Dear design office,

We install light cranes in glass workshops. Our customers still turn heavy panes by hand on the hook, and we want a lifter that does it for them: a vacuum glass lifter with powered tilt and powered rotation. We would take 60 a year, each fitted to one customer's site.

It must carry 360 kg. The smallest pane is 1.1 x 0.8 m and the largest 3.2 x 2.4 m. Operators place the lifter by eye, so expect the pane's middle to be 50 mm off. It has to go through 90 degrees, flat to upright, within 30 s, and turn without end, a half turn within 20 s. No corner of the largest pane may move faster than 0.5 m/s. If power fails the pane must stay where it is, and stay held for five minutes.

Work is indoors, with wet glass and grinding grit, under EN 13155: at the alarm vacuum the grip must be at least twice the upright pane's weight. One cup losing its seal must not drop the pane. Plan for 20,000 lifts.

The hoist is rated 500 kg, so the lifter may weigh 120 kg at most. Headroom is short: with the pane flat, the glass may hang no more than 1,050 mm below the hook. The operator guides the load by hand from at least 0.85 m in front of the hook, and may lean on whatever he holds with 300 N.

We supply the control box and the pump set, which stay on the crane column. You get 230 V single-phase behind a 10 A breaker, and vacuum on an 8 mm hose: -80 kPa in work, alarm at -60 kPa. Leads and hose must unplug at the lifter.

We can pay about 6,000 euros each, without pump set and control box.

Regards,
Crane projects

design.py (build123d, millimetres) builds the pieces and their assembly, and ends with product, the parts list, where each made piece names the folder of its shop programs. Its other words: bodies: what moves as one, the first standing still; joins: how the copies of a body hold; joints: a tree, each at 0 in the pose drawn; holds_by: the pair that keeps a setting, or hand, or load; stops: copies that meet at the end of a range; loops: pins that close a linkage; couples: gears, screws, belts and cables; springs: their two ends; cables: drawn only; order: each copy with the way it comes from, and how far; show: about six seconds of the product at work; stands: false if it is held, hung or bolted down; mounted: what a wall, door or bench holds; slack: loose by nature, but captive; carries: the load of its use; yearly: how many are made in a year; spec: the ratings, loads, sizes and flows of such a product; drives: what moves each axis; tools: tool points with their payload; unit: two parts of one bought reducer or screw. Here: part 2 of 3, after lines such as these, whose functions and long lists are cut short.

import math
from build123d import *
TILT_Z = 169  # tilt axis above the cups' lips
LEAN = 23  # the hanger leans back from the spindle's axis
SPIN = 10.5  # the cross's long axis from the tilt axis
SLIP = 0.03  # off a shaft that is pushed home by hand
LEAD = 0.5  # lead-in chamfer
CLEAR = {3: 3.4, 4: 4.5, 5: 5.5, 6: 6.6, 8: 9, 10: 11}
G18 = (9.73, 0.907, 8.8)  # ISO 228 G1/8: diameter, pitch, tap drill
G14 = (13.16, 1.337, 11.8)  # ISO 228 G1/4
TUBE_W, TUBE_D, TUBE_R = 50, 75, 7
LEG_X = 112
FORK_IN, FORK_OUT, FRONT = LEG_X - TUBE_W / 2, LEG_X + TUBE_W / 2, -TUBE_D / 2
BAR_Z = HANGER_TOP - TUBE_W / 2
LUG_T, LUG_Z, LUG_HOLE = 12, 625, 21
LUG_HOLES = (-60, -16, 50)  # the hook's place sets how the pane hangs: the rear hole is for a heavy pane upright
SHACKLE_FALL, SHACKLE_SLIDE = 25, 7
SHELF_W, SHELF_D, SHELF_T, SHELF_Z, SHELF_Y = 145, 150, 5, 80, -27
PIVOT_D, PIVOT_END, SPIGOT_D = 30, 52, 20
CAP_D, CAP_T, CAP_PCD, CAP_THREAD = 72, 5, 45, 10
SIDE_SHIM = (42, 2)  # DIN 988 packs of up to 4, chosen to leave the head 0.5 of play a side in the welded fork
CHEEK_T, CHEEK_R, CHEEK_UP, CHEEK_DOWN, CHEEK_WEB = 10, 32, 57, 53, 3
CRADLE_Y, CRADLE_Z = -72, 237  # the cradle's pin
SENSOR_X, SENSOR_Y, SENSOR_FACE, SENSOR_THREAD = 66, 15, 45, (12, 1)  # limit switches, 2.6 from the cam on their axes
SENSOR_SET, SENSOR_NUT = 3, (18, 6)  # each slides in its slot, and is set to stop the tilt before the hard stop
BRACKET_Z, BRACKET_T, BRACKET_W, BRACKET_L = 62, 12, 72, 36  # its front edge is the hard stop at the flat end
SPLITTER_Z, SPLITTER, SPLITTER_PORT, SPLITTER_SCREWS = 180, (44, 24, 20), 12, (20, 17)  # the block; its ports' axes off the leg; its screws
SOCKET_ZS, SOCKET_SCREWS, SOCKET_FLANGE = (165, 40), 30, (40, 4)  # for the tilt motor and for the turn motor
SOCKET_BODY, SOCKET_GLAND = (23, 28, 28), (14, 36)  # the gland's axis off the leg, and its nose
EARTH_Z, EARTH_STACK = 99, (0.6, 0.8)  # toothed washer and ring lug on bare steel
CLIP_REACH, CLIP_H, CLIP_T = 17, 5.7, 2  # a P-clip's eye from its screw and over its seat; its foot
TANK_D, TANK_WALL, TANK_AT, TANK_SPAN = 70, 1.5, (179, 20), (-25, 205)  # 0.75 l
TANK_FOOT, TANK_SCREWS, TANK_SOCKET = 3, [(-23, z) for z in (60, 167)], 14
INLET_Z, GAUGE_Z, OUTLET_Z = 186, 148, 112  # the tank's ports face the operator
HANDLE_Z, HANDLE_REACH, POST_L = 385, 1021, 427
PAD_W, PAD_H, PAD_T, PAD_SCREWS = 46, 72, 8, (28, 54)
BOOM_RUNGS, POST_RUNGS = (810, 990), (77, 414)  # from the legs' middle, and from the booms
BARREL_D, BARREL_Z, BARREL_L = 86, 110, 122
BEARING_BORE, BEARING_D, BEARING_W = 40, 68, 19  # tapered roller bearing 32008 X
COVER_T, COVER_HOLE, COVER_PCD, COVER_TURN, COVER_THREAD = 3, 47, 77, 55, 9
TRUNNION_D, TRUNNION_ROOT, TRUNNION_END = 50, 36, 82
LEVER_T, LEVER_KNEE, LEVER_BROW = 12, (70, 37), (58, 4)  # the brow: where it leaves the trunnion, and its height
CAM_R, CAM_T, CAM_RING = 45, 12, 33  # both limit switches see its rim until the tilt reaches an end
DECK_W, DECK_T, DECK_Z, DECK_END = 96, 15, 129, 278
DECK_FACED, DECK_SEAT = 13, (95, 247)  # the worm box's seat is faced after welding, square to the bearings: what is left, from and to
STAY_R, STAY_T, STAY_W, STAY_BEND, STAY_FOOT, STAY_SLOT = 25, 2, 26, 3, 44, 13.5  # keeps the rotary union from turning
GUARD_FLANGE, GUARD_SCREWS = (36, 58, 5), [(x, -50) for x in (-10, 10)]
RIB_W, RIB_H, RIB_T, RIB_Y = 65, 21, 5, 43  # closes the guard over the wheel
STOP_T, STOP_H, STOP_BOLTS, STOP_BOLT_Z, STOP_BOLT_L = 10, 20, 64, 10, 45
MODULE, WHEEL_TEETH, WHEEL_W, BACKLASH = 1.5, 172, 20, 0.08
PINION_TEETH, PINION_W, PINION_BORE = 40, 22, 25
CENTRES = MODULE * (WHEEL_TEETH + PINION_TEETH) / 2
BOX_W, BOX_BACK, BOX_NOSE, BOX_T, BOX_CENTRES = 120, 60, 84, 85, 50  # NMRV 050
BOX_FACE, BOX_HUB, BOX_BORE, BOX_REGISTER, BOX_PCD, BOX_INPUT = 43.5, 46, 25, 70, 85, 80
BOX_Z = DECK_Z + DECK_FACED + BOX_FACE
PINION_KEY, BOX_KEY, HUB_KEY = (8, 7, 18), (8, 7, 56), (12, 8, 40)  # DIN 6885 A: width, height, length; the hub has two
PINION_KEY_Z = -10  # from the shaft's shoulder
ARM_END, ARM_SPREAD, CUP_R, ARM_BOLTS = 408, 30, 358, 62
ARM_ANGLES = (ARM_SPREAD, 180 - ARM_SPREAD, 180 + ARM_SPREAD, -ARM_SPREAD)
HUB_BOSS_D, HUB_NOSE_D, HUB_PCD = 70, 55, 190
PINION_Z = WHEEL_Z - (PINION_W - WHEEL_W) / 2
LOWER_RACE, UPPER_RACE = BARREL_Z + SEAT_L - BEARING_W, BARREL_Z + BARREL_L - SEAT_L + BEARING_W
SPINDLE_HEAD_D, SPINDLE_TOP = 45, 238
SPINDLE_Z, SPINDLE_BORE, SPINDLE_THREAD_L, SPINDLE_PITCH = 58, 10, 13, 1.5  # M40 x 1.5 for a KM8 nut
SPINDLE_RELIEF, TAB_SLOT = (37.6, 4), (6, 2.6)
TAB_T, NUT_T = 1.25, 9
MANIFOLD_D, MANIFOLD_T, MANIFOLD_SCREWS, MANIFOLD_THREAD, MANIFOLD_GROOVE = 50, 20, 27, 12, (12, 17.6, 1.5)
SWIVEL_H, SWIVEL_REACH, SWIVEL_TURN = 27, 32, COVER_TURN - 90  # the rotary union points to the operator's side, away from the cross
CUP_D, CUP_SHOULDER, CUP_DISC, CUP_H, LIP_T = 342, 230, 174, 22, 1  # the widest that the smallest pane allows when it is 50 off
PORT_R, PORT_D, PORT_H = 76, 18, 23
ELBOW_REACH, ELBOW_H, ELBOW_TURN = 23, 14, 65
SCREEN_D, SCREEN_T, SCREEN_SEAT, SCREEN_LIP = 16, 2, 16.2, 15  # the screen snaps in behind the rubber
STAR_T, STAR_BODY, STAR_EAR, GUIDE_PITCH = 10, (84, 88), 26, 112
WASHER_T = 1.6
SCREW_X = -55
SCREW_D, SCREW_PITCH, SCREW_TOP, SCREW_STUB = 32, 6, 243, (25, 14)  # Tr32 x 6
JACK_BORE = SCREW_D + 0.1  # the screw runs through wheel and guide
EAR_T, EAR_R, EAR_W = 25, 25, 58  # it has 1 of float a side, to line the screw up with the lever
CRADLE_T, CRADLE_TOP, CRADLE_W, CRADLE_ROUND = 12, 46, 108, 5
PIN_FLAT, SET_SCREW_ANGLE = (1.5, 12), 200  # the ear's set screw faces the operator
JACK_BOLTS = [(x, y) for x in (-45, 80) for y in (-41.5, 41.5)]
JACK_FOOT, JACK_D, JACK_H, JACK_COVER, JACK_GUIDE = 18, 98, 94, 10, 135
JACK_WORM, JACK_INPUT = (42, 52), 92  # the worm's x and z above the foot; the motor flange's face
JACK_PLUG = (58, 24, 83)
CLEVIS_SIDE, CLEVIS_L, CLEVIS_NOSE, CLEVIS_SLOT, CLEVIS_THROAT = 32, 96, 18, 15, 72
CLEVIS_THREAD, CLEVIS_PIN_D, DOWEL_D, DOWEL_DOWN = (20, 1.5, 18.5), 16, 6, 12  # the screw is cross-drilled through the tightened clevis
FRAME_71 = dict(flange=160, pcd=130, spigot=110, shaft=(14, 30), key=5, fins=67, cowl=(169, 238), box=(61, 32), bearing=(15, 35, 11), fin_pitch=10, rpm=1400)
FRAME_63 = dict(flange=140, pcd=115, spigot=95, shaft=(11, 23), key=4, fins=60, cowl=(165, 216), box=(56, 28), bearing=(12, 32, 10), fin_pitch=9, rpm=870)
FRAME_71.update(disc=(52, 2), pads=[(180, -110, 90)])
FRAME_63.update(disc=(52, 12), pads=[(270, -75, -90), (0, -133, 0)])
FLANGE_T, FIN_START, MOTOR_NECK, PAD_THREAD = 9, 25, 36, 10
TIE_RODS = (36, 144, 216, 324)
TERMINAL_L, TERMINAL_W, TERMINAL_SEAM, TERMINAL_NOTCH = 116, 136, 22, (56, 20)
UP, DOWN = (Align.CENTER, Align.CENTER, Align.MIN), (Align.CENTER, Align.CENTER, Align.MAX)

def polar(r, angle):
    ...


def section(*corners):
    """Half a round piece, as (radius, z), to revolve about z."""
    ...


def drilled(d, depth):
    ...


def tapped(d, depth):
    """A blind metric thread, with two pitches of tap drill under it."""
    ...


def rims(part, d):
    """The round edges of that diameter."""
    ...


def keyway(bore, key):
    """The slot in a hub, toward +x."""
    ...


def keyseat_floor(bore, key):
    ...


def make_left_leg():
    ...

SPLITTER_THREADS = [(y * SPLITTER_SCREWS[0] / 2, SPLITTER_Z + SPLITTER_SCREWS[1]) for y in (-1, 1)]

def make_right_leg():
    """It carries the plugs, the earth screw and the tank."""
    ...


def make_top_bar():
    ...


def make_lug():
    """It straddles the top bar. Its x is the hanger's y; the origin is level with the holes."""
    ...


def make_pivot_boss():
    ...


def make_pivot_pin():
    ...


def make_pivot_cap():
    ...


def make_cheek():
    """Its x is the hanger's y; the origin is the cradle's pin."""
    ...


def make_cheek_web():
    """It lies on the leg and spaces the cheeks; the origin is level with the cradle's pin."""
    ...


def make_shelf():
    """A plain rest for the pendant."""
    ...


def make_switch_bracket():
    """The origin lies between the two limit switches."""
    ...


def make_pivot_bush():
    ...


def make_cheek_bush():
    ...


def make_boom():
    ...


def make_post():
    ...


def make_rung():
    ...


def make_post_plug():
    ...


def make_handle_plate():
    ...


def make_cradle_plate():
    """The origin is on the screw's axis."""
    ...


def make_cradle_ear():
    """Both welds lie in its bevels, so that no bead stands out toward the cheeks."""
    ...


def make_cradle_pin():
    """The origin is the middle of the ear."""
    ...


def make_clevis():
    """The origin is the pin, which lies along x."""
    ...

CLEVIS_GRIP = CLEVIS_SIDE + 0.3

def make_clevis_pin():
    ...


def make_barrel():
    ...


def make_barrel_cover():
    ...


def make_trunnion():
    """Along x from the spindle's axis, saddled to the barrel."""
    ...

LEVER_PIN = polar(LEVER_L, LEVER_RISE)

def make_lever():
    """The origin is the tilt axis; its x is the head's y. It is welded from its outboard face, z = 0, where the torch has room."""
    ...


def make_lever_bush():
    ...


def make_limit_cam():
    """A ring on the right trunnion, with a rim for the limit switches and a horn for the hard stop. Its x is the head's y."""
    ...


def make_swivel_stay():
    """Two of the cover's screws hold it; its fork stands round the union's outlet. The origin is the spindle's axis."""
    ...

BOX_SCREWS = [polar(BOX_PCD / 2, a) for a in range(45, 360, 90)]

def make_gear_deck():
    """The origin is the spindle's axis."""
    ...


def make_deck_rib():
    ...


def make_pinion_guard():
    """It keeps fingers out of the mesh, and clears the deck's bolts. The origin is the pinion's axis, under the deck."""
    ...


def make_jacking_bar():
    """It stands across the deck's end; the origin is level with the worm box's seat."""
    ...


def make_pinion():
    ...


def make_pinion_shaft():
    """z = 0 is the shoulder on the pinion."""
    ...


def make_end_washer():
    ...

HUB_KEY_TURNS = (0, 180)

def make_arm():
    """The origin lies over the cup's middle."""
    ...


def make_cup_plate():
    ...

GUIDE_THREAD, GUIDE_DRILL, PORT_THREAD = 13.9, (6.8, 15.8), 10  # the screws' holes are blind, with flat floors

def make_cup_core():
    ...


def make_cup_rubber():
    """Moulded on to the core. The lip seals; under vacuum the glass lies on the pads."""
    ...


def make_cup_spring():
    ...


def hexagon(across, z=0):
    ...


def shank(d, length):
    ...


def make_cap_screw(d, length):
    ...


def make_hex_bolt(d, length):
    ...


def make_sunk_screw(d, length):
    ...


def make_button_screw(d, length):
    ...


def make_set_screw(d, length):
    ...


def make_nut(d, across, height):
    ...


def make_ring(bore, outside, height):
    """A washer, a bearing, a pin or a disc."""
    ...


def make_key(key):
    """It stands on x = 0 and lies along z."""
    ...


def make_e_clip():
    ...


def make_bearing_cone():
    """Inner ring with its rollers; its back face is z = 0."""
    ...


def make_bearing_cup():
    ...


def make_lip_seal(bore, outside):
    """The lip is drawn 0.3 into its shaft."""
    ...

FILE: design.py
def make_lock_nut():
    with BuildPart() as part:
        with BuildSketch():
            Circle(58 / 2)
            Circle(BEARING_BORE / 2, mode=Mode.SUBTRACT)
            with PolarLocations(58 / 2, 4, 45):
                Rectangle(5, 6, mode=Mode.SUBTRACT)
        extrude(amount=NUT_T)
    return part.part


def make_tab_washer():
    """One outer tab is bent into a slot of the nut; all are drawn flat"""
    with BuildPart() as part:
        with BuildSketch():
            Circle(50 / 2)
            with PolarLocations(27, 13):
                Rectangle(8, 5.5)
            Circle(BEARING_BORE / 2 + 0.1, mode=Mode.SUBTRACT)
            with Locations((BEARING_BORE / 2, 0)):
                Rectangle(2 * TAB_SLOT[1] - 0.4, TAB_SLOT[0] - 0.2)
        extrude(amount=TAB_T)
    return part.part


SHACKLE_EYES, SHACKLE_BAR, SHACKLE_PIN, SHACKLE_BOW, SHACKLE_RISE = 25, 18, 20, 38, 72


def make_shackle_bow():
    """The pin lies along x, the bow stands up z."""
    waist = 25
    drop = math.sqrt((SHACKLE_BOW + waist) ** 2 - (SHACKLE_EYES + waist) ** 2)
    share = SHACKLE_BOW / (SHACKLE_BOW + waist)
    neck, turn = (SHACKLE_EYES, SHACKLE_RISE - drop), ((SHACKLE_EYES + waist) * share, SHACKLE_RISE - drop * share)
    with BuildPart() as part:
        with BuildLine(Plane.XZ) as path:
            Line((SHACKLE_EYES, 14), neck)
            TangentArc(neck, turn, tangent=(0, 1))
            ThreePointArc(turn, (0, SHACKLE_RISE + SHACKLE_BOW), (-turn[0], turn[1]))
            TangentArc((-neck[0], neck[1]), (-turn[0], turn[1]), tangent=(0, 1))
            Line((-neck[0], neck[1]), (-SHACKLE_EYES, 14))
        with BuildSketch(Plane.XY.offset(14)):
            with Locations((SHACKLE_EYES, 0)):
                Circle(SHACKLE_BAR / 2)
        sweep(path=path.wires()[0])
        with BuildPart(mode=Mode.PRIVATE) as eye:
            with Locations(Plane.YZ):
                Cylinder(23, SHACKLE_BAR + 2)
            fillet(eye.edges().filter_by(GeomType.CIRCLE), 8)
        with GridLocations(2 * SHACKLE_EYES, 0, 2, 1):
            add(eye.part)
        with Locations(Plane.YZ):
            Hole(SHACKLE_PIN / 2)
    return part.part


def make_shackle_pin():
    """Along z; the collar bears on z = 0."""
    with BuildPart() as part:
        revolve(shank(SHACKLE_PIN, 2 * SHACKLE_EYES + SHACKLE_BAR + 3), Axis.Z)
        revolve(section((0, 0), (14, 0), (14, 4), (9, 9), (0, 9)), Axis.Z)
        with BuildSketch(Plane.XZ):
            with Locations((0, 17)):
                SlotOverall(30, 22, rotation=90)
            with Locations((0, 22)):
                Circle(4, mode=Mode.SUBTRACT)
        extrude(amount=5, both=True)
    return part.part


def make_socket():
    """It mates along z, with a side-entry hood; the longest pin is the earth. The motor's lead leaves toward +y, the earth wire toward -y."""
    (width, length, height), (axis, nose) = SOCKET_BODY, SOCKET_GLAND
    with BuildPart() as part:
        with BuildSketch():
            RectangleRounded(SOCKET_FLANGE[0], length, 4)
            with GridLocations(SOCKET_SCREWS, 0, 2, 1):
                Circle(CLEAR[3] / 2, mode=Mode.SUBTRACT)
        extrude(amount=SOCKET_FLANGE[1])
        with BuildSketch():
            RectangleRounded(width, length, 3)
        extrude(amount=height)
        with BuildSketch(Plane.XY.offset(height)):
            RectangleRounded(width - 1, width - 1, 3)
            RectangleRounded(width - 4, width - 4, 1.5, mode=Mode.SUBTRACT)
        extrude(amount=13)
        with Locations((0, 0, height)):
            Cylinder(1, 11, align=UP)
            with PolarLocations(6, 7):
                Cylinder(0.8, 8, align=UP)
            with Locations((0, width / 2 - 2)):
                Box(2.5, 3, 13, align=UP)
        with Locations(Plane((0, nose, axis), z_dir=(0, 1, 0))):
            Cylinder(8, nose, align=DOWN)
            drilled(9, nose - 4)
        with BuildSketch(Plane.XZ.offset(4 - nose)):
            with Locations((0, axis)):
                RegularPolygon(9.5, 6, major_radius=False)
        extrude(amount=12)
        with Locations(Plane((0, -length / 2 - 3, axis), z_dir=(0, -1, 0))):
            Cylinder(4, 4, align=DOWN)
            drilled(3.2, 10)
    return part.part


def make_switch_splitter():
    """It lies on z = 0; the two sockets face -y, and the plug for the control box's lead faces +x."""
    width, length, height = SPLITTER
    with BuildPart() as part:
        with BuildSketch():
            RectangleRounded(width, length, 2, align=(Align.CENTER, Align.MIN))
            with Locations((0, SPLITTER_SCREWS[1])), GridLocations(SPLITTER_SCREWS[0], 0, 2, 1):
                Circle(CLEAR[4] / 2, mode=Mode.SUBTRACT)
        extrude(amount=height)
        with Locations(*[Plane((x, 0, SPLITTER_PORT), z_dir=(0, -1, 0)) for x in (-SENSOR_Y, SENSOR_Y)]):
            drilled(SENSOR_THREAD[0], PLUG_THREAD + 2)
        with Locations(Plane((width / 2 + 14, length / 2, SPLITTER_PORT), z_dir=(1, 0, 0))):
            Cylinder(SENSOR_THREAD[0] / 2, 14, align=DOWN)
            drilled(8.3, 10)
    return part.part


PLUG_THREAD, PLUG_BODY = 8, 36


def make_switch_plug():
    """Its nut bears on z = 0, the lead leaves up z."""
    with BuildPart() as part:
        revolve(section((0, 0), (7.25, 0), (7.25, 10), (6, 10), (6, 24), (3.5, PLUG_BODY), (0, PLUG_BODY)), Axis.Z)
        revolve(shank(SENSOR_THREAD[0], PLUG_THREAD), Axis.Z)
    return part.part


def make_earth_lug():
    """A ring terminal; the wire leaves along +y."""
    with BuildPart() as part:
        with BuildSketch():
            Circle(5)
            Rectangle(4, 10, align=(Align.CENTER, Align.MIN))
            Circle(5.3 / 2, mode=Mode.SUBTRACT)
        extrude(amount=EARTH_STACK[1])
        with Locations(Plane((0, 8, 2.3), z_dir=(0, 1, 0))):
            Cylinder(2.4, 10, align=UP)
            Cylinder(1.55, 10, align=UP, mode=Mode.SUBTRACT)
    return part.part


def make_limit_switch():
    """Its sensing face is z = 0."""
    with BuildPart() as part:
        Cylinder(SENSOR_THREAD[0] / 2, 42, align=UP)
        Cylinder(5, 50, align=UP)
    return part.part


def make_cable_clip():
    """A P-clip; the lead runs along y."""
    with BuildPart() as part:
        with BuildSketch(Plane.XZ):
            with Locations((CLIP_REACH, CLIP_H)):
                Circle(CLIP_H)
            with Locations((-7, 0)):
                Rectangle(CLIP_REACH + 7, CLIP_T, align=(Align.MIN, Align.MIN))
            with Locations((CLIP_REACH, CLIP_H)):
                Circle(4.6, mode=Mode.SUBTRACT)
        extrude(amount=6, both=True)
        Hole(CLEAR[5] / 2)
    return part.part


def make_hose_fitting():
    with BuildPart() as part:
        extrude(hexagon(14), 8)
        Cylinder(6.5, 20, align=UP)
        Cylinder(G18[0] / 2, 7, align=DOWN)
        Hole(3)
        with Locations((0, 0, 20)):
            drilled(8.1, 16)
    return part.part


TANK_FACE = -TANK_D / 2 - TANK_SOCKET
TANK_PORTS = ((G14, INLET_Z), (G18, GAUGE_Z), (G18, OUTLET_Z))


def tank_shell(wall):
    low, high, r = TANK_SPAN[0] + wall, TANK_SPAN[1] - wall, TANK_D / 2 - wall
    with BuildSketch(Plane.XZ) as half:
        Polygon((0, low), (r, low), (r, high), (0, high), align=None)
        fillet(half.vertices().group_by(Axis.X)[-1], 14 - wall)
    return half.sketch


def make_vacuum_tank():
    """It stands along z, with its foot toward -x and its ports toward -y."""
    (low, high), seat = (z for _, z in TANK_SCREWS), FORK_OUT - TANK_AT[0]
    with BuildPart() as part:
        revolve(tank_shell(0), Axis.Z)
        with BuildSketch(Plane.YZ.offset(seat)):
            with Locations((-TANK_AT[1], (low + high) / 2)):
                RectangleRounded(TUBE_D - 2 * TUBE_R, high - low + 20, 4)
            with Locations(*[(y - TANK_AT[1], z) for y, z in TANK_SCREWS]):
                Circle(CLEAR[6] / 2, mode=Mode.SUBTRACT)
        extrude(amount=TANK_FOOT)
        with Locations(*[(seat, -8, z) for z in (low, high)]):
            Box(-seat, 36, TANK_FOOT, align=(Align.MIN, Align.CENTER, Align.CENTER))
        for size, z in TANK_PORTS:
            with Locations(Plane((0, TANK_FACE, z), z_dir=(0, -1, 0))):
                Cylinder(round(size[0] / 2 + 3), TANK_SOCKET + 4, align=DOWN)
                drilled(size[0], PORT_THREAD)
                drilled(size[2], TANK_SOCKET + 5)
        revolve(tank_shell(TANK_WALL), Axis.Z, mode=Mode.SUBTRACT)
    return part.part


def make_vacuum_gauge():
    """The dial faces up z."""
    dial = 32
    with BuildPart() as part:
        extrude(hexagon(14), 10)
        Cylinder(G18[0] / 2, 8, align=DOWN)
        revolve(section((0, 10), (23, 10), (25, 12), (25, dial + 3), (23, dial + 3), (23, dial), (0, dial)), Axis.Z)
        with Locations((0, 0, dial)):
            with PolarLocations(19, 11, -45, 270, endpoint=True):
                Box(5, 0.8, 0.3, align=DOWN, mode=Mode.SUBTRACT)
            Cylinder(2.5, 1.5, align=UP)
            Box(1.2, 18, 1, align=(Align.CENTER, Align.MIN, Align.MIN))
    return part.part


COUPLING_L = 44


def make_vacuum_coupling():
    """Its sleeve, drawn back by hand, frees the plug on the hose from the pump set. Socket and plug are drawn as one"""
    with BuildPart() as part:
        extrude(hexagon(14), 6)
        Cylinder(6, COUPLING_L, align=UP)
        revolve(section((0, 12), (8.5, 12), (8.5, 17), (7.5, 18), (7.5, 25), (8.5, 26), (8.5, 30), (0, 30)), Axis.Z)
        Cylinder(G18[0] / 2, 7, align=DOWN)
        Hole(2.5)
        with Locations((0, 0, COUPLING_L)):
            drilled(8.1, 12)
    return part.part


def make_cup_screen():
    with BuildPart() as part:
        Cylinder(SCREEN_D / 2, SCREEN_T, align=UP)
        with HexLocations(1.25, 3, 3):
            Hole(1)
    return part.part


def make_holding_valve():
    """It shuts toward its lower end when the line fails. Its poppet is left out"""
    with BuildPart() as part:
        Cylinder(PORT_D / 2, PORT_H, align=UP)
        chamfer(part.edges().filter_by(GeomType.CIRCLE).sort_by(Axis.Z)[-1], LEAD)
        Cylinder(G14[0] / 2, 8, align=DOWN)
        Hole(4)
        with Locations((0, 0, PORT_H)):
            drilled(G18[0], 9)
    return part.part


def elbow_head(z, reach):
    """The knee of a push-in elbow; the hose leaves along +x."""
    with Locations((0, 0, z)):
        Sphere(6.5)
    with Locations(Plane.YZ), Locations((0, z)):
        Cylinder(6.5, reach, align=UP)
        Cylinder(3, reach, align=UP, mode=Mode.SUBTRACT)
        with Locations((0, 0, reach)):
            drilled(8.1, 16)


def make_elbow():
    with BuildPart() as part:
        extrude(hexagon(12), 3)
        Cylinder(5, ELBOW_H, align=UP)
        Cylinder(G18[0] / 2, 6, align=DOWN)
        elbow_head(ELBOW_H, ELBOW_REACH)
        with Locations((0, 0, ELBOW_H + 2)):
            drilled(5.5, ELBOW_H + 10)
    return part.part


def make_swivel_stem():
    with BuildPart() as part:
        extrude(hexagon(17), 6)
        Cylinder(G14[0] / 2, 9, align=DOWN)
        Cylinder(4.5, 18, align=UP)
        Hole(3)
    return part.part


def make_swivel_body():
    with BuildPart() as part:
        with Locations((0, 0, 6.1)):
            Cylinder(8, 14, align=UP)
            Cylinder(5.5, SWIVEL_H - 6.1, align=UP)
        elbow_head(SWIVEL_H, SWIVEL_REACH)
        with Locations((0, 0, 18.1)):
            drilled(9.05, 13)
        with Locations((0, 0, SWIVEL_H + 2)):
            drilled(5.5, 20)
    return part.part


# ---------------------------------------------------------------- bought: motors (the shaft points up z, the terminal box lies toward +y)

def shell_r(m):
    return m["fins"] - 11


def stator_span(m):
    return -m["cowl"][0] + 32, -MOTOR_NECK - 26


def bearing_places(m):
    return -8 - m["bearing"][2], -m["cowl"][0] - 14


def clip_pads(m):
    return [Location(Plane((0, 0, z), x_dir=(0, 0, -1), z_dir=(*polar(1, angle), 0)).offset(m["fins"])) * Rot(0, 0, turn) for angle, z, turn in m["pads"]]


def make_motor_frame(m):
    """Flange shield, finned frame and rear shield."""
    shell, fins, end, (_, seat, width) = shell_r(m), m["fins"], -m["cowl"][0], m["bearing"]
    front, rear = bearing_places(m)
    with BuildPart() as part:
        with BuildSketch(Plane.XY.offset(-FIN_START)):
            with GridLocations(0, m["fin_pitch"], 1, 7):
                Rectangle(2 * fins + 2, 2.4)
            with GridLocations(m["fin_pitch"], 0, 7, 1):
                Rectangle(2.4, 2 * fins + 2)
            Circle(fins, mode=Mode.INTERSECT)
            Circle(shell)
            Rectangle(6 * m["fin_pitch"], m["box"][0], align=(Align.CENTER, Align.MIN))
            with Locations((0, m["box"][0])):
                Rectangle(80, 20, align=(Align.CENTER, Align.MIN), mode=Mode.SUBTRACT)
            Circle(fins, mode=Mode.INTERSECT)
        extrude(amount=end + FIN_START)
        neck = m["pcd"] / 2 - 9
        revolve(section((0, 3), (m["spigot"] / 2, 3), (m["spigot"] / 2, 0), (m["flange"] / 2, 0), (m["flange"] / 2, -FLANGE_T), (neck, -FLANGE_T), (neck, -18),
                        (shell, -FIN_START), (shell, end - 8), (seat / 2 + 6, end - 12), (seat / 2 + 6, end - 18), (0, end - 18)), Axis.Z)
        for angle in [quarter + step for quarter in range(0, 360, 90) for step in (-20, 0, 20)]:
            with BuildSketch(Plane.XZ.rotated((0, 0, angle))):
                Polygon((neck - 1, -17), (m["flange"] / 2 - 3, -FLANGE_T), (neck - 1, -FLANGE_T), align=None)
            extrude(amount=1.5, both=True)
        for z in (-MOTOR_NECK - 8, end):
            with BuildSketch(Plane.XY.offset(z)):
                with Locations(*[Rot(0, 0, a) * Pos(shell + 4, 0) for a in TIE_RODS]):
                    Rectangle(13, 11)
            extrude(amount=8)
        with Locations(*clip_pads(m)):
            Cylinder(8, fins - shell + 2, align=DOWN)
            tapped(5, PAD_THREAD)
        bore = m["bearing"][0] / 2 + 0.5
        revolve(section((0, 4), (bore, 4), (bore, front + width), (seat / 2, front + width), (seat / 2, front), (shell - 12, front), (shell - 5, -28), (shell - 5, end),
                        (seat / 2, rear + width), (seat / 2, rear), (bore, rear), (bore, end - 19), (0, end - 19)), Axis.Z, mode=Mode.SUBTRACT)
        with PolarLocations(m["pcd"] / 2, 4, 45):
            drilled(CLEAR[8], FLANGE_T)
        with Locations(Plane((0, m["box"][0], -m["box"][1] - 18), z_dir=(0, 1, 0))):
            drilled(12, 14)
    return part.part


def make_motor_stator(m):
    low, high = stator_span(m)
    with BuildPart() as part:
        with BuildSketch(Plane.XY.offset(low)):
            Circle(shell_r(m) - 5)
            Circle(0.55 * shell_r(m), mode=Mode.SUBTRACT)
        extrude(amount=high - low)
    return part.part


def make_motor_winding(m):
    """The end turns, on one face of the stator."""
    with BuildPart() as part:
        with BuildSketch(Plane.XZ) as turns:
            with Locations((0.58 * shell_r(m), 0)):
                Rectangle(0.27 * shell_r(m), 22, align=(Align.MIN, Align.MIN))
            fillet(turns.vertices().group_by(Axis.Y)[-1], 6)
        revolve(axis=Axis.Z)
    return part.part


def make_motor_rotor(m):
    """Shaft with its key, cage and fan."""
    (d, length), (low, high), end, (disc, rim) = m["shaft"], stator_span(m), -m["cowl"][0], m["disc"]
    r, journal, cage = (d - SLIP) / 2, (m["bearing"][0] - SLIP) / 2, 0.55 * shell_r(m) - 0.4
    front, rear = bearing_places(m)
    rear, fan = rear + m["bearing"][2], end - 21
    with BuildPart() as part:
        revolve(section((0, length), (r - LEAD, length), (r, length - LEAD), (r, 0), (journal, 0), (journal, front), (journal + 2, front), (journal + 2, high), (cage - 10, high),
                        (cage - 10, high + 8), (cage - 1, high + 8), (cage, high), (cage, low), (cage - 1, low - 8), (cage - 10, low - 8), (cage - 10, low), (journal + 2, low),
                        (journal + 2, rear), (journal, rear), (journal, fan), (disc, fan), (disc, fan - rim), (12, fan - rim), (12, end - 44), (0, end - 44)), Axis.Z)
        with Locations((0, 0, fan - rim)), PolarLocations(0.6 * shell_r(m), 8):
            Box(0.8 * shell_r(m) - 10, 2, 21 - rim, align=DOWN)
        with Locations((r - m["key"] / 2, 0, length / 2 + 1)):
            add(make_key((m["key"], m["key"] - 0.4, length - 6)))
    return part.part


def make_motor_cowl(m):
    r, (start, end) = m["fins"], m["cowl"]
    grille = r - 17
    with BuildPart() as part:
        for wall, mode in ((0, Mode.ADD), (1.48, Mode.SUBTRACT)):
            with BuildSketch(Plane.XZ) as half:
                Polygon((0, wall - end), (grille + 1 - 0.4 * wall, wall - end), (r + 1.5 - wall, 19 + 0.4 * wall - end), (r + 1.5 - wall, 3 - start), (0, 3 - start), align=None)
                fillet(half.vertices().group_by(Axis.Y)[1], 10 - wall)
                fillet(half.vertices().group_by(Axis.Y)[0].sort_by(Axis.X)[-1], 4 - wall)
            revolve(axis=Axis.Z, mode=mode)
        slots = [(x, y) for row in range(-5, 6) for k in range(-3, 4) for x, y in [(14 * k + 7 * (row % 2), 7.5 * row)] if 11 < math.hypot(x, y) and math.hypot(abs(x) + 5, abs(y) + 2) < grille - 1]
        with BuildSketch(Plane.XY.offset(-end)):
            with Locations(*slots):
                Rectangle(11.5, 5)
        extrude(amount=2, mode=Mode.SUBTRACT)
    return part.part


def make_tie_rod(m):
    with BuildPart() as part:
        Cylinder(3, m["cowl"][0] - MOTOR_NECK - 16, align=UP)
    return part.part


def make_screw_head():
    with BuildPart() as part:
        Cylinder(3.5, 2.4, align=UP)
        fillet(part.edges().filter_by(GeomType.CIRCLE).sort_by(Axis.Z)[-1], 1.6)
        with Locations((0, 0, 2.4)):
            Box(4, 0.9, 1.5, align=DOWN, mode=Mode.SUBTRACT)
            Box(0.9, 4, 1.5, align=DOWN, mode=Mode.SUBTRACT)
    return part.part


def terminal_body(wall):
    """The terminal box, or the room in it: a capacitor wing on each side, and a notch for the gland. It stands on y = 0 and runs down z."""
    half, w = TERMINAL_W / 2 - wall, wall
    side = [(0, w), (half - 9, w), (half, 10 + w / 2), (half, 35 - w / 2), (half - 13, 47 - w), (42 + w / 2, 47 - w), (34, 43 - w), (0, 43 - w)]
    with BuildPart() as part:
        with BuildSketch(Plane.XY.offset(-wall)):
            Polygon(*side[1:-1], *[(-x, y) for x, y in reversed(side[1:-1])], align=None)
        extrude(amount=TERMINAL_L - 2 * wall, dir=(0, 0, -1))
        with Locations((0, 0, -TERMINAL_L)):
            Box(TERMINAL_NOTCH[0] + 2 * wall, 120, 2 * (TERMINAL_NOTCH[1] + wall), mode=Mode.SUBTRACT)
    return part.part


TERMINAL_POSTS = [(x * (TERMINAL_W / 2 - 1), z) for x in (-1, 1) for z in (-4, 4 - TERMINAL_L)]
TERMINAL_POST_H = 39


def terminal_half(keep):
    with BuildPart() as part:
        add(terminal_body(0))
        add(terminal_body(2), mode=Mode.SUBTRACT)
        with Locations(*[Plane((x, 12, z), z_dir=(0, 1, 0)) for x, z in TERMINAL_POSTS]):
            Cylinder(4.2, TERMINAL_POST_H - 12, align=UP)
        with Locations((0, TERMINAL_SEAM, TERMINAL_NOTCH[1] - TERMINAL_L)):
            Hole(8, 3)
            with Locations((20, 0)):
                Cylinder(5.5, 7, align=DOWN)  # the blanked second entry
        with Locations(Plane((0, 0, -18), z_dir=(0, 1, 0))):
            Hole(6, 3)
        split(bisect_by=Plane((0, TERMINAL_SEAM, 0), z_dir=(0, 1, 0)), keep=keep)
    return part.part


def make_terminal_box():
    return terminal_half(Keep.BOTTOM)


def make_terminal_lid():
    return terminal_half(Keep.TOP)


def make_terminal_gland():
    with BuildPart() as part:
        extrude(hexagon(22), 4)
        extrude(hexagon(20, 6), 12)
        Cylinder(8, 20, align=UP)
        Cylinder(8, 6, align=DOWN)
        Hole(4.5)
    return part.part


def make_terminal_board():
    """It stands on z = 0, with six studs."""
    with BuildPart() as part:
        Box(40, 26, 10, align=UP)
        with GridLocations(14, 14, 3, 2):
            Cylinder(2, 20, align=UP)
            Cylinder(3.8, 14, align=UP)
    return part.part


# ---------------------------------------------------------------- bought: worm box and screw jack

def make_worm(m, stations):
    """A worm shaft down z from the motor's flange face, bored and keyed for the motor: stations are (radius, z)."""
    d, length = m["shaft"]
    with BuildPart() as part:
        revolve(section((0, stations[0][1]), *stations, (0, stations[-1][1])), Axis.Z)
        drilled(d, length + 2)
        Box(d / 2 + m["key"] / 2, m["key"], length + 2, align=(Align.MIN, Align.CENTER, Align.MAX), mode=Mode.SUBTRACT)
    return part.part


def worm_turns(root, tip, start, pitch, count):
    return [p for k in range(count) for z in [start - k * pitch] for p in ((root, z), (tip, z - 0.25 * pitch), (tip, z - 0.5 * pitch), (root, z - 0.75 * pitch))]


BOX_WORM = [(14.98, -5), (14.98, -38), (17, -38), (17, -42), (11, -46), *worm_turns(11, 13, -62, 4, 9), (11, -112), (13, -112), (13, -116), (9.98, -116), (9.98, -130)]
JACK_WORM_SHAFT = [(12.48, -5), (12.48, -36), (13.5, -36), (13.5, -40), (8, -44), *worm_turns(8, 11.5, -72, 6, 7), (8, -128), (11, -128), (11, -132), (8.48, -132), (8.48, -144)]


def input_flange(m, neck, length):
    """A motor flange down z from its face, tapering to the neck."""
    r = m["flange"] / 2
    return section((0, 0), (r, 0), (r, -10), (m["spigot"] / 2 - 4, -11), (neck, -length + 2), (neck, -length), (0, -length))


def flange_seat(m):
    drilled(m["spigot"] + 0.05, 4)
    with PolarLocations(m["pcd"] / 2, 4, 45):
        drilled(8, 12)

def make_box_housing():
    """The origin is the middle of the hollow output shaft, which stands along z."""
    m, half, middle = FRAME_63, BOX_T / 2, (0, (BOX_BACK - BOX_NOSE) / 2)
    length, inlet = BOX_BACK + BOX_NOSE, Plane((BOX_INPUT, -BOX_CENTRES, 0), x_dir=(0, 1, 0), z_dir=(1, 0, 0))
    with BuildPart() as part:
        with BuildSketch(Plane.XY.offset(half - 13)):
            with Locations(middle):
                RectangleRounded(BOX_W, length, 2)
        extrude(amount=13)
        with BuildSketch(Plane.XY.offset(half)):
            with Locations(middle):
                RectangleRounded(BOX_W - 11, length - 11, 3)
            with Locations((0, -62), (0, -72)):
                Rectangle(BOX_W - 40, 2.5, mode=Mode.SUBTRACT)
        extrude(amount=-9, mode=Mode.SUBTRACT)
        with BuildSketch():
            Circle(41)
            with PolarLocations(BOX_PCD / 2, 8):
                Circle(7.5)
        extrude(amount=BOX_FACE)
        Cylinder(BOX_REGISTER / 2, BOX_HUB, align=UP)
        Cylinder(51, half - 7, align=UP)
        with Locations((0, 0, BOX_FACE)):
            with Locations(*BOX_SCREWS):
                drilled(8, 14)
            with PolarLocations(BOX_PCD / 2, 4):
                drilled(9, 5)
        for plane, spots in ((Plane.XZ.offset(BOX_NOSE), (-48, 48)), (Plane.XZ.offset(-BOX_BACK), (-48, 48)), (Plane.YZ.offset(-BOX_W / 2), (-72, 48)), (Plane.YZ.offset(BOX_W / 2), (-72, 48))):
            with Locations(plane), Locations(*[(s, half - 6.5) for s in spots]):
                Hole(3.5, 6)
        mirror(about=Plane.XY)
        with Locations((0, -BOX_CENTRES, 0)):
            Box(BOX_W - 6, 52, 60)
            with GridLocations(BOX_W - 22, 0, 2, 1):
                Box(20, 62, 60)
        for z in range(-22, 23, 11):
            with BuildSketch(Plane.XY.offset(z)):
                with Locations(middle):
                    RectangleRounded(BOX_W - 4, length - 2, 14)
            extrude(amount=1.4, both=True)
        with Locations(Plane((20, -BOX_NOSE + 1, 0), z_dir=(0, 1, 0))):
            Cylinder(11, 10, align=UP)
            Cylinder(10 / 2, 20, align=UP, mode=Mode.SUBTRACT)
        with BuildPart(mode=Mode.PRIVATE) as flange:
            revolve(input_flange(m, 30, 22), Axis.Z)
            with Locations((0, 0, -9)), PolarLocations(46, 4):
                Box(40, 3, 6, align=DOWN)
            flange_seat(m)
        add(inlet * flange.part)
        revolve(section((0, -BOX_HUB), (31, -BOX_HUB), (31, -32), (34, -32), (34, -17), (45, -17), (45, 17), (34, 17), (34, 32), (31, 32), (31, BOX_HUB), (0, BOX_HUB)), Axis.Z, mode=Mode.SUBTRACT)
        with Locations(inlet):
            drilled(30.6, 30)
            with Locations((0, 0, -25)):
                drilled(55, 13)
                drilled(38, 100)
            with Locations((0, 0, -116)):
                drilled(47, 25)
    return part.part


def make_box_wheel():
    """The worm wheel on the hollow output shaft."""
    with BuildPart() as part:
        side = [(19.98, BOX_HUB), (19.98, 17), (24, 17), (24, 9), (39.5, 9), (36.5, 3)]
        revolve(section((0, BOX_HUB), *side, *[(r, -z) for r, z in reversed(side)], (0, -BOX_HUB)), Axis.Z)
        Hole(BOX_BORE / 2)
        extrude(keyway(BOX_BORE, BOX_KEY), BOX_HUB, both=True, mode=Mode.SUBTRACT)
    return part.part


def make_oil_plug():
    with BuildPart() as part:
        Cylinder(7.5, 3, align=UP)
        Cylinder(10 / 2, 8, align=DOWN)
        extrude(hexagon(6, 3), -4, mode=Mode.SUBTRACT)
    return part.part


JACK_INLET = Plane((JACK_WORM[0], -JACK_INPUT, JACK_WORM[1]), x_dir=(1, 0, 0), z_dir=(0, -1, 0))


def make_jack_housing():
    """The origin is on the screw's axis, under the foot."""
    m, xs = FRAME_71, [x for x, _ in JACK_BOLTS]
    with BuildPart() as part:
        with BuildSketch():
            with Locations(((min(xs) + max(xs)) / 2, 0)):
                RectangleRounded(max(xs) - min(xs) + 26, CRADLE_W - 2, 9)
        extrude(amount=JACK_FOOT)
        fillet(part.edges().group_by(Axis.Z)[-1], 2)
        Cylinder(JACK_D / 2, JACK_H, align=UP)
        fillet(ShapeList(rims(part, JACK_D)).sort_by(Axis.Z)[0], 1.9)
        with BuildSketch(Plane.XZ):
            Polygon((-57, JACK_FOOT - 2), (-40, JACK_FOOT - 2), (-40, 70), (-49, 70), align=None)
        extrude(amount=5, both=True)
        with BuildPart(mode=Mode.PRIVATE) as tube:
            Cylinder(27, 150, align=DOWN)
            fillet(tube.edges().filter_by(GeomType.CIRCLE).sort_by(Axis.Z)[0], 4)
            revolve(input_flange(m, 28, 26), Axis.Z)
            flange_seat(m)
        add(JACK_INLET * tube.part)
        with Locations(JACK_PLUG):
            Cylinder(9, JACK_PLUG[2] - JACK_WORM[1], align=DOWN)
            drilled(10, JACK_PLUG[2] - JACK_WORM[1])
        with Locations((0, 0, JACK_FOOT + 1)), Locations(*JACK_BOLTS):
            drilled(CLEAR[10], JACK_FOOT + 1)
        revolve(section((0, 0), (17, 0), (17, 21), (30, 21), (30, 34), (35, 34), (35, JACK_H), (0, JACK_H)), Axis.Z, mode=Mode.SUBTRACT)
        with Locations(JACK_INLET):
            drilled(25.6, 30)
            with Locations((0, 0, -24)):
                drilled(47, 12)
                drilled(30, 110)
            with Locations((0, 0, -132)):
                drilled(40, 13)
    return part.part


def make_jack_cover():
    with BuildPart() as part:
        r, top = JACK_D / 2, JACK_H + JACK_COVER
        revolve(section((21, 83), (35, 83), (35, JACK_H), (r - 0.5, JACK_H), (r + 0.5, JACK_H + 1), (r + 0.5, top - 1.5), (r - 1, top), (31, top), (29, top + 2), (29, top + 6), (25, top + 7),
                        (25, top), (17, top), (17, 86), (21, 86)), Axis.Z)
        for angle in range(30, 360, 60):
            with BuildSketch(Plane.XY.offset(top)):
                with Locations(polar(41, angle)):
                    RegularPolygon(5, 6, major_radius=False)
            extrude(amount=5)
    return part.part


def make_jack_guide():
    """The sleeve in the cover's collar, in which the crests of the Tr32 x 6 screw slide."""
    with BuildPart() as part:
        with Locations((0, 0, JACK_H + JACK_COVER)):
            Cylinder(25, JACK_GUIDE - JACK_H - JACK_COVER, align=UP)
        chamfer(part.edges().filter_by(GeomType.CIRCLE).sort_by(Axis.Z)[-1], 2)
        with Locations((0, 0, JACK_GUIDE)):
            Hole(JACK_BORE / 2)
        chamfer(rims(part, JACK_BORE), LEAD)
    return part.part


def make_jack_wheel():
    """The bronze worm wheel, whose bore is the nut."""
    with BuildPart() as part:
        r, z = JACK_BORE / 2, JACK_WORM[1]
        side = [(r, 30), (19.98, 30), (19.98, 17.98), (26, 17.98), (26, 9), (33, 9), (30, 3)]
        revolve(section(*[(x, z + h) for x, h in side], *[(x, z - h) for x, h in reversed(side)]), Axis.Z)
    return part.part


def hanger_point(x, y, z):
    return (HANGER * Pos(x, y, z)).position


HANGER = Pos(0, 0, TILT_Z) * Rot(-LEAN, 0, 0)
CRADLE_AXIS = hanger_point(SCREW_X, CRADLE_Y, CRADLE_Z)
CLEVIS_AXIS = Vector(SCREW_X, LEVER_PIN[0], TILT_Z + LEVER_PIN[1])
JACK_L = (CRADLE_AXIS - CLEVIS_AXIS).length
JACK_LEAN = math.degrees(math.atan2(CLEVIS_AXIS.Y - CRADLE_AXIS.Y, CRADLE_AXIS.Z - CLEVIS_AXIS.Z))
SCREW_TURNS = round((JACK_L - CLEVIS_L + SCREW_TOP - SCREW_STUB[1]) / SCREW_PITCH)
SCREW_TAIL = 24


def make_jack_screw():
    """Tr32 x 6; z = 0 is the shoulder on the clevis."""
    tip, root, length = SCREW_D / 2, SCREW_D / 2 - 3, SCREW_TURNS * SCREW_PITCH
    with BuildSketch() as across:
        with BuildLine():
            ThreePointArc(polar(tip, -65), polar(tip, 0), polar(tip, 65))
            Spline(*[polar(tip + (root - tip) * k / 3, 65 + 50 * k / 3) for k in range(4)])
            ThreePointArc(polar(root, 115), polar(root, 180), polar(root, 245))
            Spline(*[polar(root + (tip - root) * k / 3, 245 + 50 * k / 3) for k in range(4)])
        make_face()
    turn = Solid.extrude_linear_with_rotation(across.face(), (0, 0, 0), (0, 0, SCREW_PITCH), 360).faces()
    ends, flanks = turn.filter_by(GeomType.PLANE).sort_by(Axis.Z), turn.filter_by(GeomType.PLANE, reverse=True)
    thread = Solid(Shell([ends[0], *[Pos(0, 0, k * SCREW_PITCH) * f for k in range(SCREW_TURNS) for f in flanks], Pos(0, 0, length - SCREW_PITCH) * ends[-1]]))
    with BuildPart() as part:
        revolve(shank(CLEVIS_THREAD[0], SCREW_TAIL), Axis.Z)
        with Locations(Plane.YZ), Locations((0, -DOWEL_DOWN)):
            Hole(DOWEL_D / 2)
        revolve(section((2.5, length + SCREW_STUB[1]), (0, length + SCREW_STUB[1] - 4), (0, length), (SCREW_STUB[0] / 2, length), (SCREW_STUB[0] / 2, length + SCREW_STUB[1] - 1),
                        (SCREW_STUB[0] / 2 - 1, length + SCREW_STUB[1])), Axis.Z)
        add(thread, clean=False)
    return part.part


# ---------------------------------------------------------------- places

CROSS = Rot(0, 0, SPIN)
CRADLE = Pos(CRADLE_AXIS) * Rot(JACK_LEAN, 0, 0)
JACK = CRADLE * Pos(0, 0, CRADLE_TOP)
CLEVIS = CRADLE * Pos(0, 0, -JACK_L)
BOX = Pos(0, -CENTRES, BOX_Z)
PINION = Pos(0, -CENTRES, 0) * Rot(0, 0, 90 + 180 / PINION_TEETH - (SPIN + 90) * WHEEL_TEETH / PINION_TEETH)
CUPS = [CROSS * Rot(0, 0, a) * Pos(CUP_R, 0, 0) for a in ARM_ANGLES]
TILT_MOTOR = JACK * Location(Plane(JACK_INLET.origin, x_dir=(-1, 0, 0), z_dir=(0, 1, 0)))
TURN_MOTOR = BOX * Location(Plane((BOX_INPUT, -BOX_CENTRES, 0), x_dir=(0, 0, -1), z_dir=(-1, 0, 0)))
FLIP = Rot(180, 0, 0)
SIDES = (Rot(0, 0, 180), Rot(0, 0, 0))  # left, right
TO_X, TO_FRONT = Location(Plane.YZ), Location(Plane.XZ)  # z along +x; z along -y
SHACKLE = HANGER * Pos(SHACKLE_SLIDE, LUG_HOLES[1], LUG_Z) * Rot(-90 - SHACKLE_FALL, 0, 0)
EAR = CRADLE * Pos(-LEG_X - SCREW_X, 0, 0) * TO_X
PIVOTS = [HANGER * side * Pos(FORK_OUT, 0, 0) * TO_X for side in SIDES]
PADS = [HANGER * Pos(x, FRONT, HANDLE_Z) * TO_FRONT for x in (-LEG_X, LEG_X)]
GUIDES = [cup * at for cup in CUPS for at in GridLocations(GUIDE_PITCH, GUIDE_PITCH, 2, 2)]
ARM_HOLES = [cup * at for cup in CUPS for at in GridLocations(ARM_BOLTS, 0, 2, 1)]
PORTS = [CROSS * Location(Plane((0, 0, SPINDLE_Z - MANIFOLD_T / 2), z_dir=(*polar(1, a), 0)).offset(MANIFOLD_D / 2 + 1)) for a in ARM_ANGLES]
ELBOWS = [cup * Pos(PORT_R, 0, CUP_H + PORT_H) * Rot(0, 0, ELBOW_TURN) for cup in CUPS]
SWIVEL = Pos(0, 0, SPINDLE_TOP) * Rot(0, 0, SWIVEL_TURN)
SWITCHES = [HANGER * Pos(SENSOR_X, y, 0) for y in (-SENSOR_Y, SENSOR_Y)]
SOCKETS = [HANGER * Pos(LEG_X, FRONT, z) * TO_FRONT * Rot(0, 0, turn) for z, turn in zip(SOCKET_ZS, (0, 180))]
EARTH = HANGER * Pos(LEG_X, FRONT, EARTH_Z) * TO_FRONT * Rot(0, 0, 180)
SPLITTER_SEAT = HANGER * Location(Plane((FORK_IN, 0, SPLITTER_Z), x_dir=(0, -1, 0), z_dir=(-1, 0, 0)))
SWITCH_PLUGS = [HANGER * Pos(FORK_IN - SPLITTER_PORT, y, SPLITTER_Z) * FLIP for y in (-SENSOR_Y, SENSOR_Y)]
TANK = HANGER * Pos(*TANK_AT, 0)
INLET, GAUGE, OUTLET = (TANK * Pos(0, TANK_FACE, z) * TO_FRONT * Rot(0, 0, turn) for z, turn in ((INLET_Z, 0), (GAUGE_Z, 0), (OUTLET_Z, 180)))
STAY = Pos(0, 0, BARREL_Z + BARREL_L + COVER_T) * Rot(0, 0, SWIVEL_TURN)
HUB_KEYS = [CROSS * Rot(0, 0, turn) for turn in HUB_KEY_TURNS]
GUARD = Pos(0, -CENTRES, DECK_Z)
JACKING = [Pos(x, 0, DECK_Z + DECK_FACED + STOP_BOLT_Z) for x in (-STOP_BOLTS / 2, STOP_BOLTS / 2)]
INWARD = Rot(0, -90, 0)
MOTORS = ((TILT_MOTOR, FRAME_71), (TURN_MOTOR, FRAME_63))
CLIPS = [HANGER * Pos(LEG_X, FRONT, OUTLET_Z + CLIP_REACH) * TO_FRONT * Rot(0, 0, -90), *[motor * pad for motor, m in MOTORS for pad in clip_pads(m)]]


def terminal(motor, m):
    return motor * Pos(0, m["box"][0], -m["box"][1])


def terminal_gland(motor, m):
    return terminal(motor, m) * Pos(0, TERMINAL_SEAM, TERMINAL_NOTCH[1] - TERMINAL_L) * FLIP


def motor_screws(motor, m):
    """Four in the terminal box's lid, four round the cowl."""
    return [*[terminal(motor, m) * Location(Plane((x, TERMINAL_POST_H, z), z_dir=(0, 1, 0))) for x, z in TERMINAL_POSTS],
            *[motor * Location(Plane((0, 0, -m["cowl"][0] - 3), z_dir=(*polar(1, a), 0)).offset(m["fins"] + 1.5)) for a in range(45, 360, 90)]]


def windings(motor, m):
    low, high = stator_span(m)
    return [motor * Pos(0, 0, high), motor * Pos(0, 0, low) * FLIP]


def tie_rods(motor, m):
    return [motor * Pos(*polar(shell_r(m) + 7, a), 8 - m["cowl"][0]) for a in TIE_RODS]


def capacitors(motor, m):
    return [terminal(motor, m) * Pos(x, 19, -100) for x in (-48, 48)]


if __name__ == "__main__":
    boss, pivot_pin, pivot_cap, cheek, trunnion = make_pivot_boss(), make_pivot_pin(), make_pivot_cap(), make_cheek(), make_trunnion()
    pad, boom, post, plug, rung, end_washer = make_handle_plate(), make_boom(), make_post(), make_post_plug(), make_rung(), make_end_washer()
    arm, cup_plate, cup_core, cup_rubber, spring = make_arm(), make_cup_plate(), make_cup_core(), make_cup_rubber(), make_cup_spring()
    washer, head, capacitor, valve, elbow = make_ring(8.4, 16, WASHER_T), make_screw_head(), make_ring(0, 34, 84), make_holding_valve(), make_elbow()
    terminal_box, terminal_lid, gland, board = make_terminal_box(), make_terminal_lid(), make_terminal_gland(), make_terminal_board()
    races = [Pos(0, 0, LOWER_RACE), Pos(0, 0, UPPER_RACE) * FLIP]
    shaft_ends = [PINION * Pos(0, 0, PINION_Z) * FLIP, PINION * Pos(0, 0, BOX_Z + BOX_HUB)]
    copies = lambda part, places: [place * part for place in places]
    assembly = Compound(children=[
        HANGER * Pos(-LEG_X, 0, 0) * make_left_leg(),  # Left leg-1
        HANGER * Pos(LEG_X, 0, 0) * make_right_leg(),  # Right leg-1
        HANGER * Pos(0, 0, BAR_Z) * make_top_bar(),  # Top bar-1
        HANGER * Pos(-LUG_T / 2, 0, LUG_Z) * TO_X * make_lug(),  # Lug-1
        *copies(boss, [p * Pos(0, 0, -TUBE_W) for p in PIVOTS]),  # Pivot boss
        *copies(cheek, [HANGER * Pos(x, CRADLE_Y, CRADLE_Z) * TO_X for x in (-FORK_OUT, -FORK_IN - CHEEK_T)]),  # Cheek
        HANGER * Pos(-LEG_X, FRONT, CRADLE_Z) * TO_FRONT * make_cheek_web(),  # Cheek web-1
        HANGER * Pos(-FORK_OUT - SHELF_W / 2, SHELF_Y, SHELF_Z) * make_shelf(),  # Shelf-1
        HANGER * Pos(SENSOR_X, 0, BRACKET_Z) * make_switch_bracket(),  # Switch bracket-1
        *copies(pivot_pin, PIVOTS),  # Pivot pin
        *copies(pivot_cap, PIVOTS),  # Pivot cap
        *copies(make_sunk_screw(5, 12), [p * Pos(0, 0, CAP_T) * at for p in PIVOTS for at in PolarLocations(CAP_PCD / 2, 4, 45)]),  # Cap screw
        *copies(make_ring(PIVOT_D, *SIDE_SHIM), [p * Pos(0, 0, -TUBE_W - SIDE_SHIM[1]) for p in PIVOTS]),  # Side shim
        *copies(make_cheek_bush(), [EAR * turn * Pos(0, 0, CHEEK_T - TUBE_W / 2) for turn in (Rot(0, 0, 0), FLIP)]),  # Cheek bush
        *copies(make_limit_switch(), [p * Pos(0, 0, SENSOR_FACE) for p in SWITCHES]),  # Limit switch
        *copies(make_nut(SENSOR_THREAD[0], *SENSOR_NUT), [p * Pos(0, 0, BRACKET_Z + z) for z in (BRACKET_T, -SENSOR_NUT[1]) for p in SWITCHES]),  # Switch nut
        SPLITTER_SEAT * make_switch_splitter(),  # Switch splitter-1
        *copies(make_cap_screw(4, 25), [HANGER * Pos(FORK_IN - SPLITTER[2], y, z) * INWARD for y, z in SPLITTER_THREADS]),  # Splitter screw
        *copies(make_switch_plug(), SWITCH_PLUGS),  # Switch plug
        EARTH * make_ring(5.3, 10, EARTH_STACK[0]),  # Earth washer-1
        EARTH * Pos(0, 0, EARTH_STACK[0]) * make_earth_lug(),  # Earth lug-1
        EARTH * Pos(0, 0, sum(EARTH_STACK)) * make_cap_screw(5, 8),  # Earth screw-1
        *copies(make_socket(), SOCKETS),  # Socket
        *copies(make_cap_screw(3, 10), [p * Pos(0, 0, SOCKET_FLANGE[1]) * at for p in SOCKETS for at in GridLocations(SOCKET_SCREWS, 0, 2, 1)]),  # Socket screw
        *copies(make_cable_clip(), CLIPS),  # Cable clip
        *copies(make_cap_screw(5, 10), [p * Pos(0, 0, CLIP_T) for p in CLIPS]),  # Clip screw
        TANK * make_vacuum_tank(),  # Vacuum tank-1
        *copies(make_cap_screw(6, 10), [HANGER * Pos(FORK_OUT + TANK_FOOT, y, z) * TO_X for y, z in TANK_SCREWS]),  # Tank screw
        INLET * valve,  # Inlet valve-1
        INLET * Pos(0, 0, PORT_H) * make_vacuum_coupling(),  # Vacuum coupling-1
        GAUGE * make_vacuum_gauge(),  # Vacuum gauge-1
        OUTLET * elbow,  # Tank elbow-1
        SHACKLE * make_shackle_bow(),  # Shackle bow-1
        SHACKLE * Pos(SHACKLE_EYES + SHACKLE_BAR / 2 + 1, 0, 0) * TO_X * Rot(0, 0, -45) * make_shackle_pin(),  # Shackle pin-1

        *copies(pad, PADS),  # Handle plate
        *copies(boom, [p * Pos(0, 0, PAD_T) * Rot(0, 0, 90) for p in PADS]),  # Boom
        *copies(post, [HANGER * Pos(x, -HANDLE_REACH, HANDLE_Z - POST_L) * Rot(0, 0, -90) for x in (-LEG_X, LEG_X)]),  # Post
        *copies(plug, [HANGER * Pos(x, -HANDLE_REACH, HANDLE_Z - POST_L) for x in (-LEG_X, LEG_X)]),  # Post plug
        *copies(rung, [HANGER * Pos(0, -y, HANDLE_Z) * Rot(-90, 0, 0) for y in BOOM_RUNGS]),  # Rung
        *copies(rung, [HANGER * Pos(0, -HANDLE_REACH, HANDLE_Z - z) * FLIP for z in POST_RUNGS]),  # Rung
        *copies(make_cap_screw(6, 16), [p * Pos(0, 0, PAD_T) * at for p in PADS for at in GridLocations(*PAD_SCREWS, 2, 2)]),  # Handle screw

        JACK * Pos(0, 0, -CRADLE_T) * make_cradle_plate(),  # Cradle plate-1
        EAR * Pos(0, 0, -EAR_T / 2) * make_cradle_ear(),  # Cradle ear-1
        EAR * Rot(0, 0, SET_SCREW_ANGLE) * make_cradle_pin(),  # Cradle pin-1
        EAR * Rot(0, 0, SET_SCREW_ANGLE) * Pos(PIVOT_D / 2 - PIN_FLAT[0] + 12, 0, 0) * TO_X * make_set_screw(8, 12),  # Cradle set screw-1
        JACK * make_jack_housing(),  # Jack housing-1
        JACK * make_jack_cover(),  # Jack cover-1
        JACK * make_jack_guide(),  # Jack guide-1
        JACK * make_jack_wheel(),  # Jack wheel-1
        *copies(make_ring(40, 60, 13), [JACK * Pos(0, 0, z) for z in (21, 70)]),  # Jack thrust bearing
        TILT_MOTOR * FLIP * make_worm(FRAME_71, JACK_WORM_SHAFT),  # Jack worm-1
        TILT_MOTOR * Pos(0, 0, 24) * make_ring(25, 47, 12),  # Jack input bearing-1
        TILT_MOTOR * Pos(0, 0, 132) * make_ring(17, 40, 12),  # Jack end bearing-1
        JACK * Pos(JACK_PLUG) * make_oil_plug(),  # Jack grease plug-1
        CLEVIS * Pos(0, 0, CLEVIS_L) * make_jack_screw(),  # Jack screw-1
        *copies(make_ring(10.5, 20, 2), [JACK * Pos(x, y, JACK_FOOT) for x, y in JACK_BOLTS]),  # Jack washer
        *copies(make_cap_screw(10, 30), [JACK * Pos(x, y, JACK_FOOT + 2) for x, y in JACK_BOLTS]),  # Jack bolt
        CLEVIS * make_clevis(),  # Clevis-1
        CLEVIS * Pos(-CLEVIS_SIDE / 2, 0, CLEVIS_L - DOWEL_DOWN) * TO_X * make_ring(3.6, DOWEL_D, CLEVIS_SIDE),  # Spring pin-1
        CLEVIS * Pos(CLEVIS_SIDE / 2, 0, 0) * INWARD * make_clevis_pin(),  # Clevis pin-1
        CLEVIS * Pos(CLEVIS_SIDE / 2 - CLEVIS_GRIP - 0.02, 0, 0) * INWARD * make_e_clip(),  # Clevis clip-1

        TILT_MOTOR * make_motor_frame(FRAME_71),  # Tilt motor frame-1
        TILT_MOTOR * make_motor_stator(FRAME_71),  # Tilt motor stator-1
        *copies(make_motor_winding(FRAME_71), windings(*MOTORS[0])),  # Tilt motor winding
        TILT_MOTOR * make_motor_rotor(FRAME_71),  # Tilt motor rotor-1
        *copies(make_ring(*FRAME_71["bearing"]), [TILT_MOTOR * Pos(0, 0, z) for z in bearing_places(FRAME_71)]),  # Tilt motor bearing
        TILT_MOTOR * make_motor_cowl(FRAME_71),  # Tilt motor cowl-1
        *copies(make_tie_rod(FRAME_71), tie_rods(*MOTORS[0])),  # Tilt motor tie rod
        terminal(*MOTORS[0]) * terminal_box,  # Tilt motor terminal box-1
        terminal(*MOTORS[0]) * terminal_lid,  # Tilt motor lid-1
        terminal_gland(*MOTORS[0]) * gland,  # Tilt motor gland-1
        terminal(*MOTORS[0]) * Pos(0, 2, -48) * Rot(-90, 0, 0) * board,  # Tilt motor terminal board-1
        *copies(capacitor, capacitors(*MOTORS[0])),  # Tilt motor capacitor
        *copies(head, motor_screws(*MOTORS[0])),  # Tilt motor screw head

        TURN_MOTOR * make_motor_frame(FRAME_63),  # Turn motor frame-1
        TURN_MOTOR * make_motor_stator(FRAME_63),  # Turn motor stator-1
        *copies(make_motor_winding(FRAME_63), windings(*MOTORS[1])),  # Turn motor winding
        TURN_MOTOR * make_motor_rotor(FRAME_63),  # Turn motor rotor-1
        *copies(make_ring(*FRAME_63["bearing"]), [TURN_MOTOR * Pos(0, 0, z) for z in bearing_places(FRAME_63)]),  # Turn motor bearing
        TURN_MOTOR * make_motor_cowl(FRAME_63),  # Turn motor cowl-1
        *copies(make_tie_rod(FRAME_63), tie_rods(*MOTORS[1])),  # Turn motor tie rod
        terminal(*MOTORS[1]) * terminal_box,  # Turn motor terminal box-1
        terminal(*MOTORS[1]) * terminal_lid,  # Turn motor lid-1
        terminal_gland(*MOTORS[1]) * gland,  # Turn motor gland-1
        terminal(*MOTORS[1]) * Pos(0, 2, -48) * Rot(-90, 0, 0) * board,  # Turn motor terminal board-1
        *copies(capacitor, capacitors(*MOTORS[1])),  # Turn motor capacitor
        *copies(head, motor_screws(*MOTORS[1])),  # Turn motor screw head
        *copies(make_hex_bolt(8, 20), [motor * at * Pos(0, 0, -FLANGE_T) * FLIP for motor, m in MOTORS for at in PolarLocations(m["pcd"] / 2, 4, 45)]),  # Motor bolt

        Pos(0, 0, BARREL_Z) * make_barrel(),  # Barrel-1
        *copies(trunnion, [Pos(0, 0, TILT_Z) * side for side in SIDES]),  # Trunnion
        Pos(SCREW_X - LEVER_T / 2, 0, TILT_Z) * TO_X * make_lever(),  # Lever-1
        Pos(SENSOR_X - CAM_T / 2, 0, TILT_Z) * TO_X * make_limit_cam(),  # Limit cam-1
        Pos(0, 0, DECK_Z) * make_gear_deck(),  # Gear deck-1
        GUARD * Pos(0, RIB_Y + RIB_T, 0) * TO_FRONT * make_deck_rib(),  # Deck rib-1
        Pos(0, STOP_T - DECK_END, DECK_Z + DECK_FACED) * TO_FRONT * make_jacking_bar(),  # Jacking bar-1
        *copies(make_pivot_bush(), [Pos(0, 0, TILT_Z) * side * Pos(TRUNNION_END, 0, 0) * TO_X for side in SIDES]),  # Pivot bush
        Pos(CLEVIS_AXIS) * Pos(-LEVER_T / 2, 0, 0) * TO_X * make_lever_bush(),  # Lever bush-1
        *copies(make_bearing_cup(), races),  # Bearing cup
        *copies(make_bearing_cone(), races),  # Bearing cone
        Pos(0, 0, BARREL_Z) * make_lip_seal(HUB_NOSE_D, BEARING_D),  # Lower seal-1
        Pos(0, 0, BARREL_Z + BARREL_L) * FLIP * make_lip_seal(SPINDLE_HEAD_D, BEARING_D),  # Upper seal-1
        Pos(0, 0, BARREL_Z + BARREL_L) * make_barrel_cover(),  # Barrel cover-1
        STAY * make_swivel_stay(),  # Swivel stay-1
        *copies(make_button_screw(4, 10), [STAY * at * Pos(0, 0, z) for at, z in zip(PolarLocations(COVER_PCD / 2, 4), (STAY_T, STAY_T, 0, 0))]),  # Cover screw
        BOX * make_box_housing(),  # Worm box housing-1
        PINION * Pos(0, 0, BOX_Z) * make_box_wheel(),  # Worm box wheel-1
        TURN_MOTOR * FLIP * make_worm(FRAME_63, BOX_WORM),  # Worm box worm-1
        *copies(make_ring(40, 68, 15), [BOX * Pos(0, 0, z) for z in (-32, 17)]),  # Worm box output bearing
        *copies(make_lip_seal(40, 62), [BOX * turn * Pos(0, 0, 1 - BOX_HUB) for turn in (Rot(0, 0, 0), FLIP)]),  # Worm box seal
        TURN_MOTOR * Pos(0, 0, 25) * make_ring(30, 55, 13),  # Worm box input bearing-1
        TURN_MOTOR * Pos(0, 0, 116) * make_ring(20, 47, 14),  # Worm box end bearing-1
        TURN_MOTOR * Pos(0, 0, 132) * make_ring(0, 47, 7),  # Worm box end cap-1
        BOX * Pos(20, 1 - BOX_NOSE, 0) * TO_FRONT * make_oil_plug(),  # Worm box oil plug-1
        *copies(washer, [Pos(x, y - CENTRES, DECK_Z) * FLIP for x, y in BOX_SCREWS]),  # Deck washer
        *copies(make_hex_bolt(8, 25), [Pos(x, y - CENTRES, DECK_Z - WASHER_T) * FLIP for x, y in BOX_SCREWS]),  # Deck bolt
        *copies(make_hex_bolt(8, STOP_BOLT_L), [p * Pos(0, -CENTRES - BOX_NOSE - STOP_BOLT_L, 0) * TO_FRONT for p in JACKING]),  # Jacking bolt
        *copies(make_nut(8, 13, 4), [p * Pos(0, STOP_T - DECK_END, 0) * TO_FRONT * FLIP for p in JACKING]),  # Jacking nut
        GUARD * make_pinion_guard(),  # Pinion guard-1
        *copies(make_ring(5.3, 10, 1), [GUARD * Pos(x, y, -GUARD_FLANGE[2]) * FLIP for x, y in GUARD_SCREWS]),  # Guard washer

        *copies(make_cap_screw(5, 16), [GUARD * Pos(x, y, -GUARD_FLANGE[2] - 1) * FLIP for x, y in GUARD_SCREWS]),  # Guard screw
        PINION * Pos(0, 0, PINION_Z) * make_pinion(),  # Pinion-1
        PINION * Pos(0, 0, PINION_Z + PINION_W) * make_pinion_shaft(),  # Pinion shaft-1
        PINION * Pos(keyseat_floor(PINION_BORE, PINION_KEY), 0, PINION_Z + PINION_W + PINION_KEY_Z) * make_key(PINION_KEY),  # Pinion key-1
        PINION * Pos(keyseat_floor(BOX_BORE, BOX_KEY), 0, BOX_Z) * make_key(BOX_KEY),  # Output key-1
        *copies(end_washer, shaft_ends),  # End washer
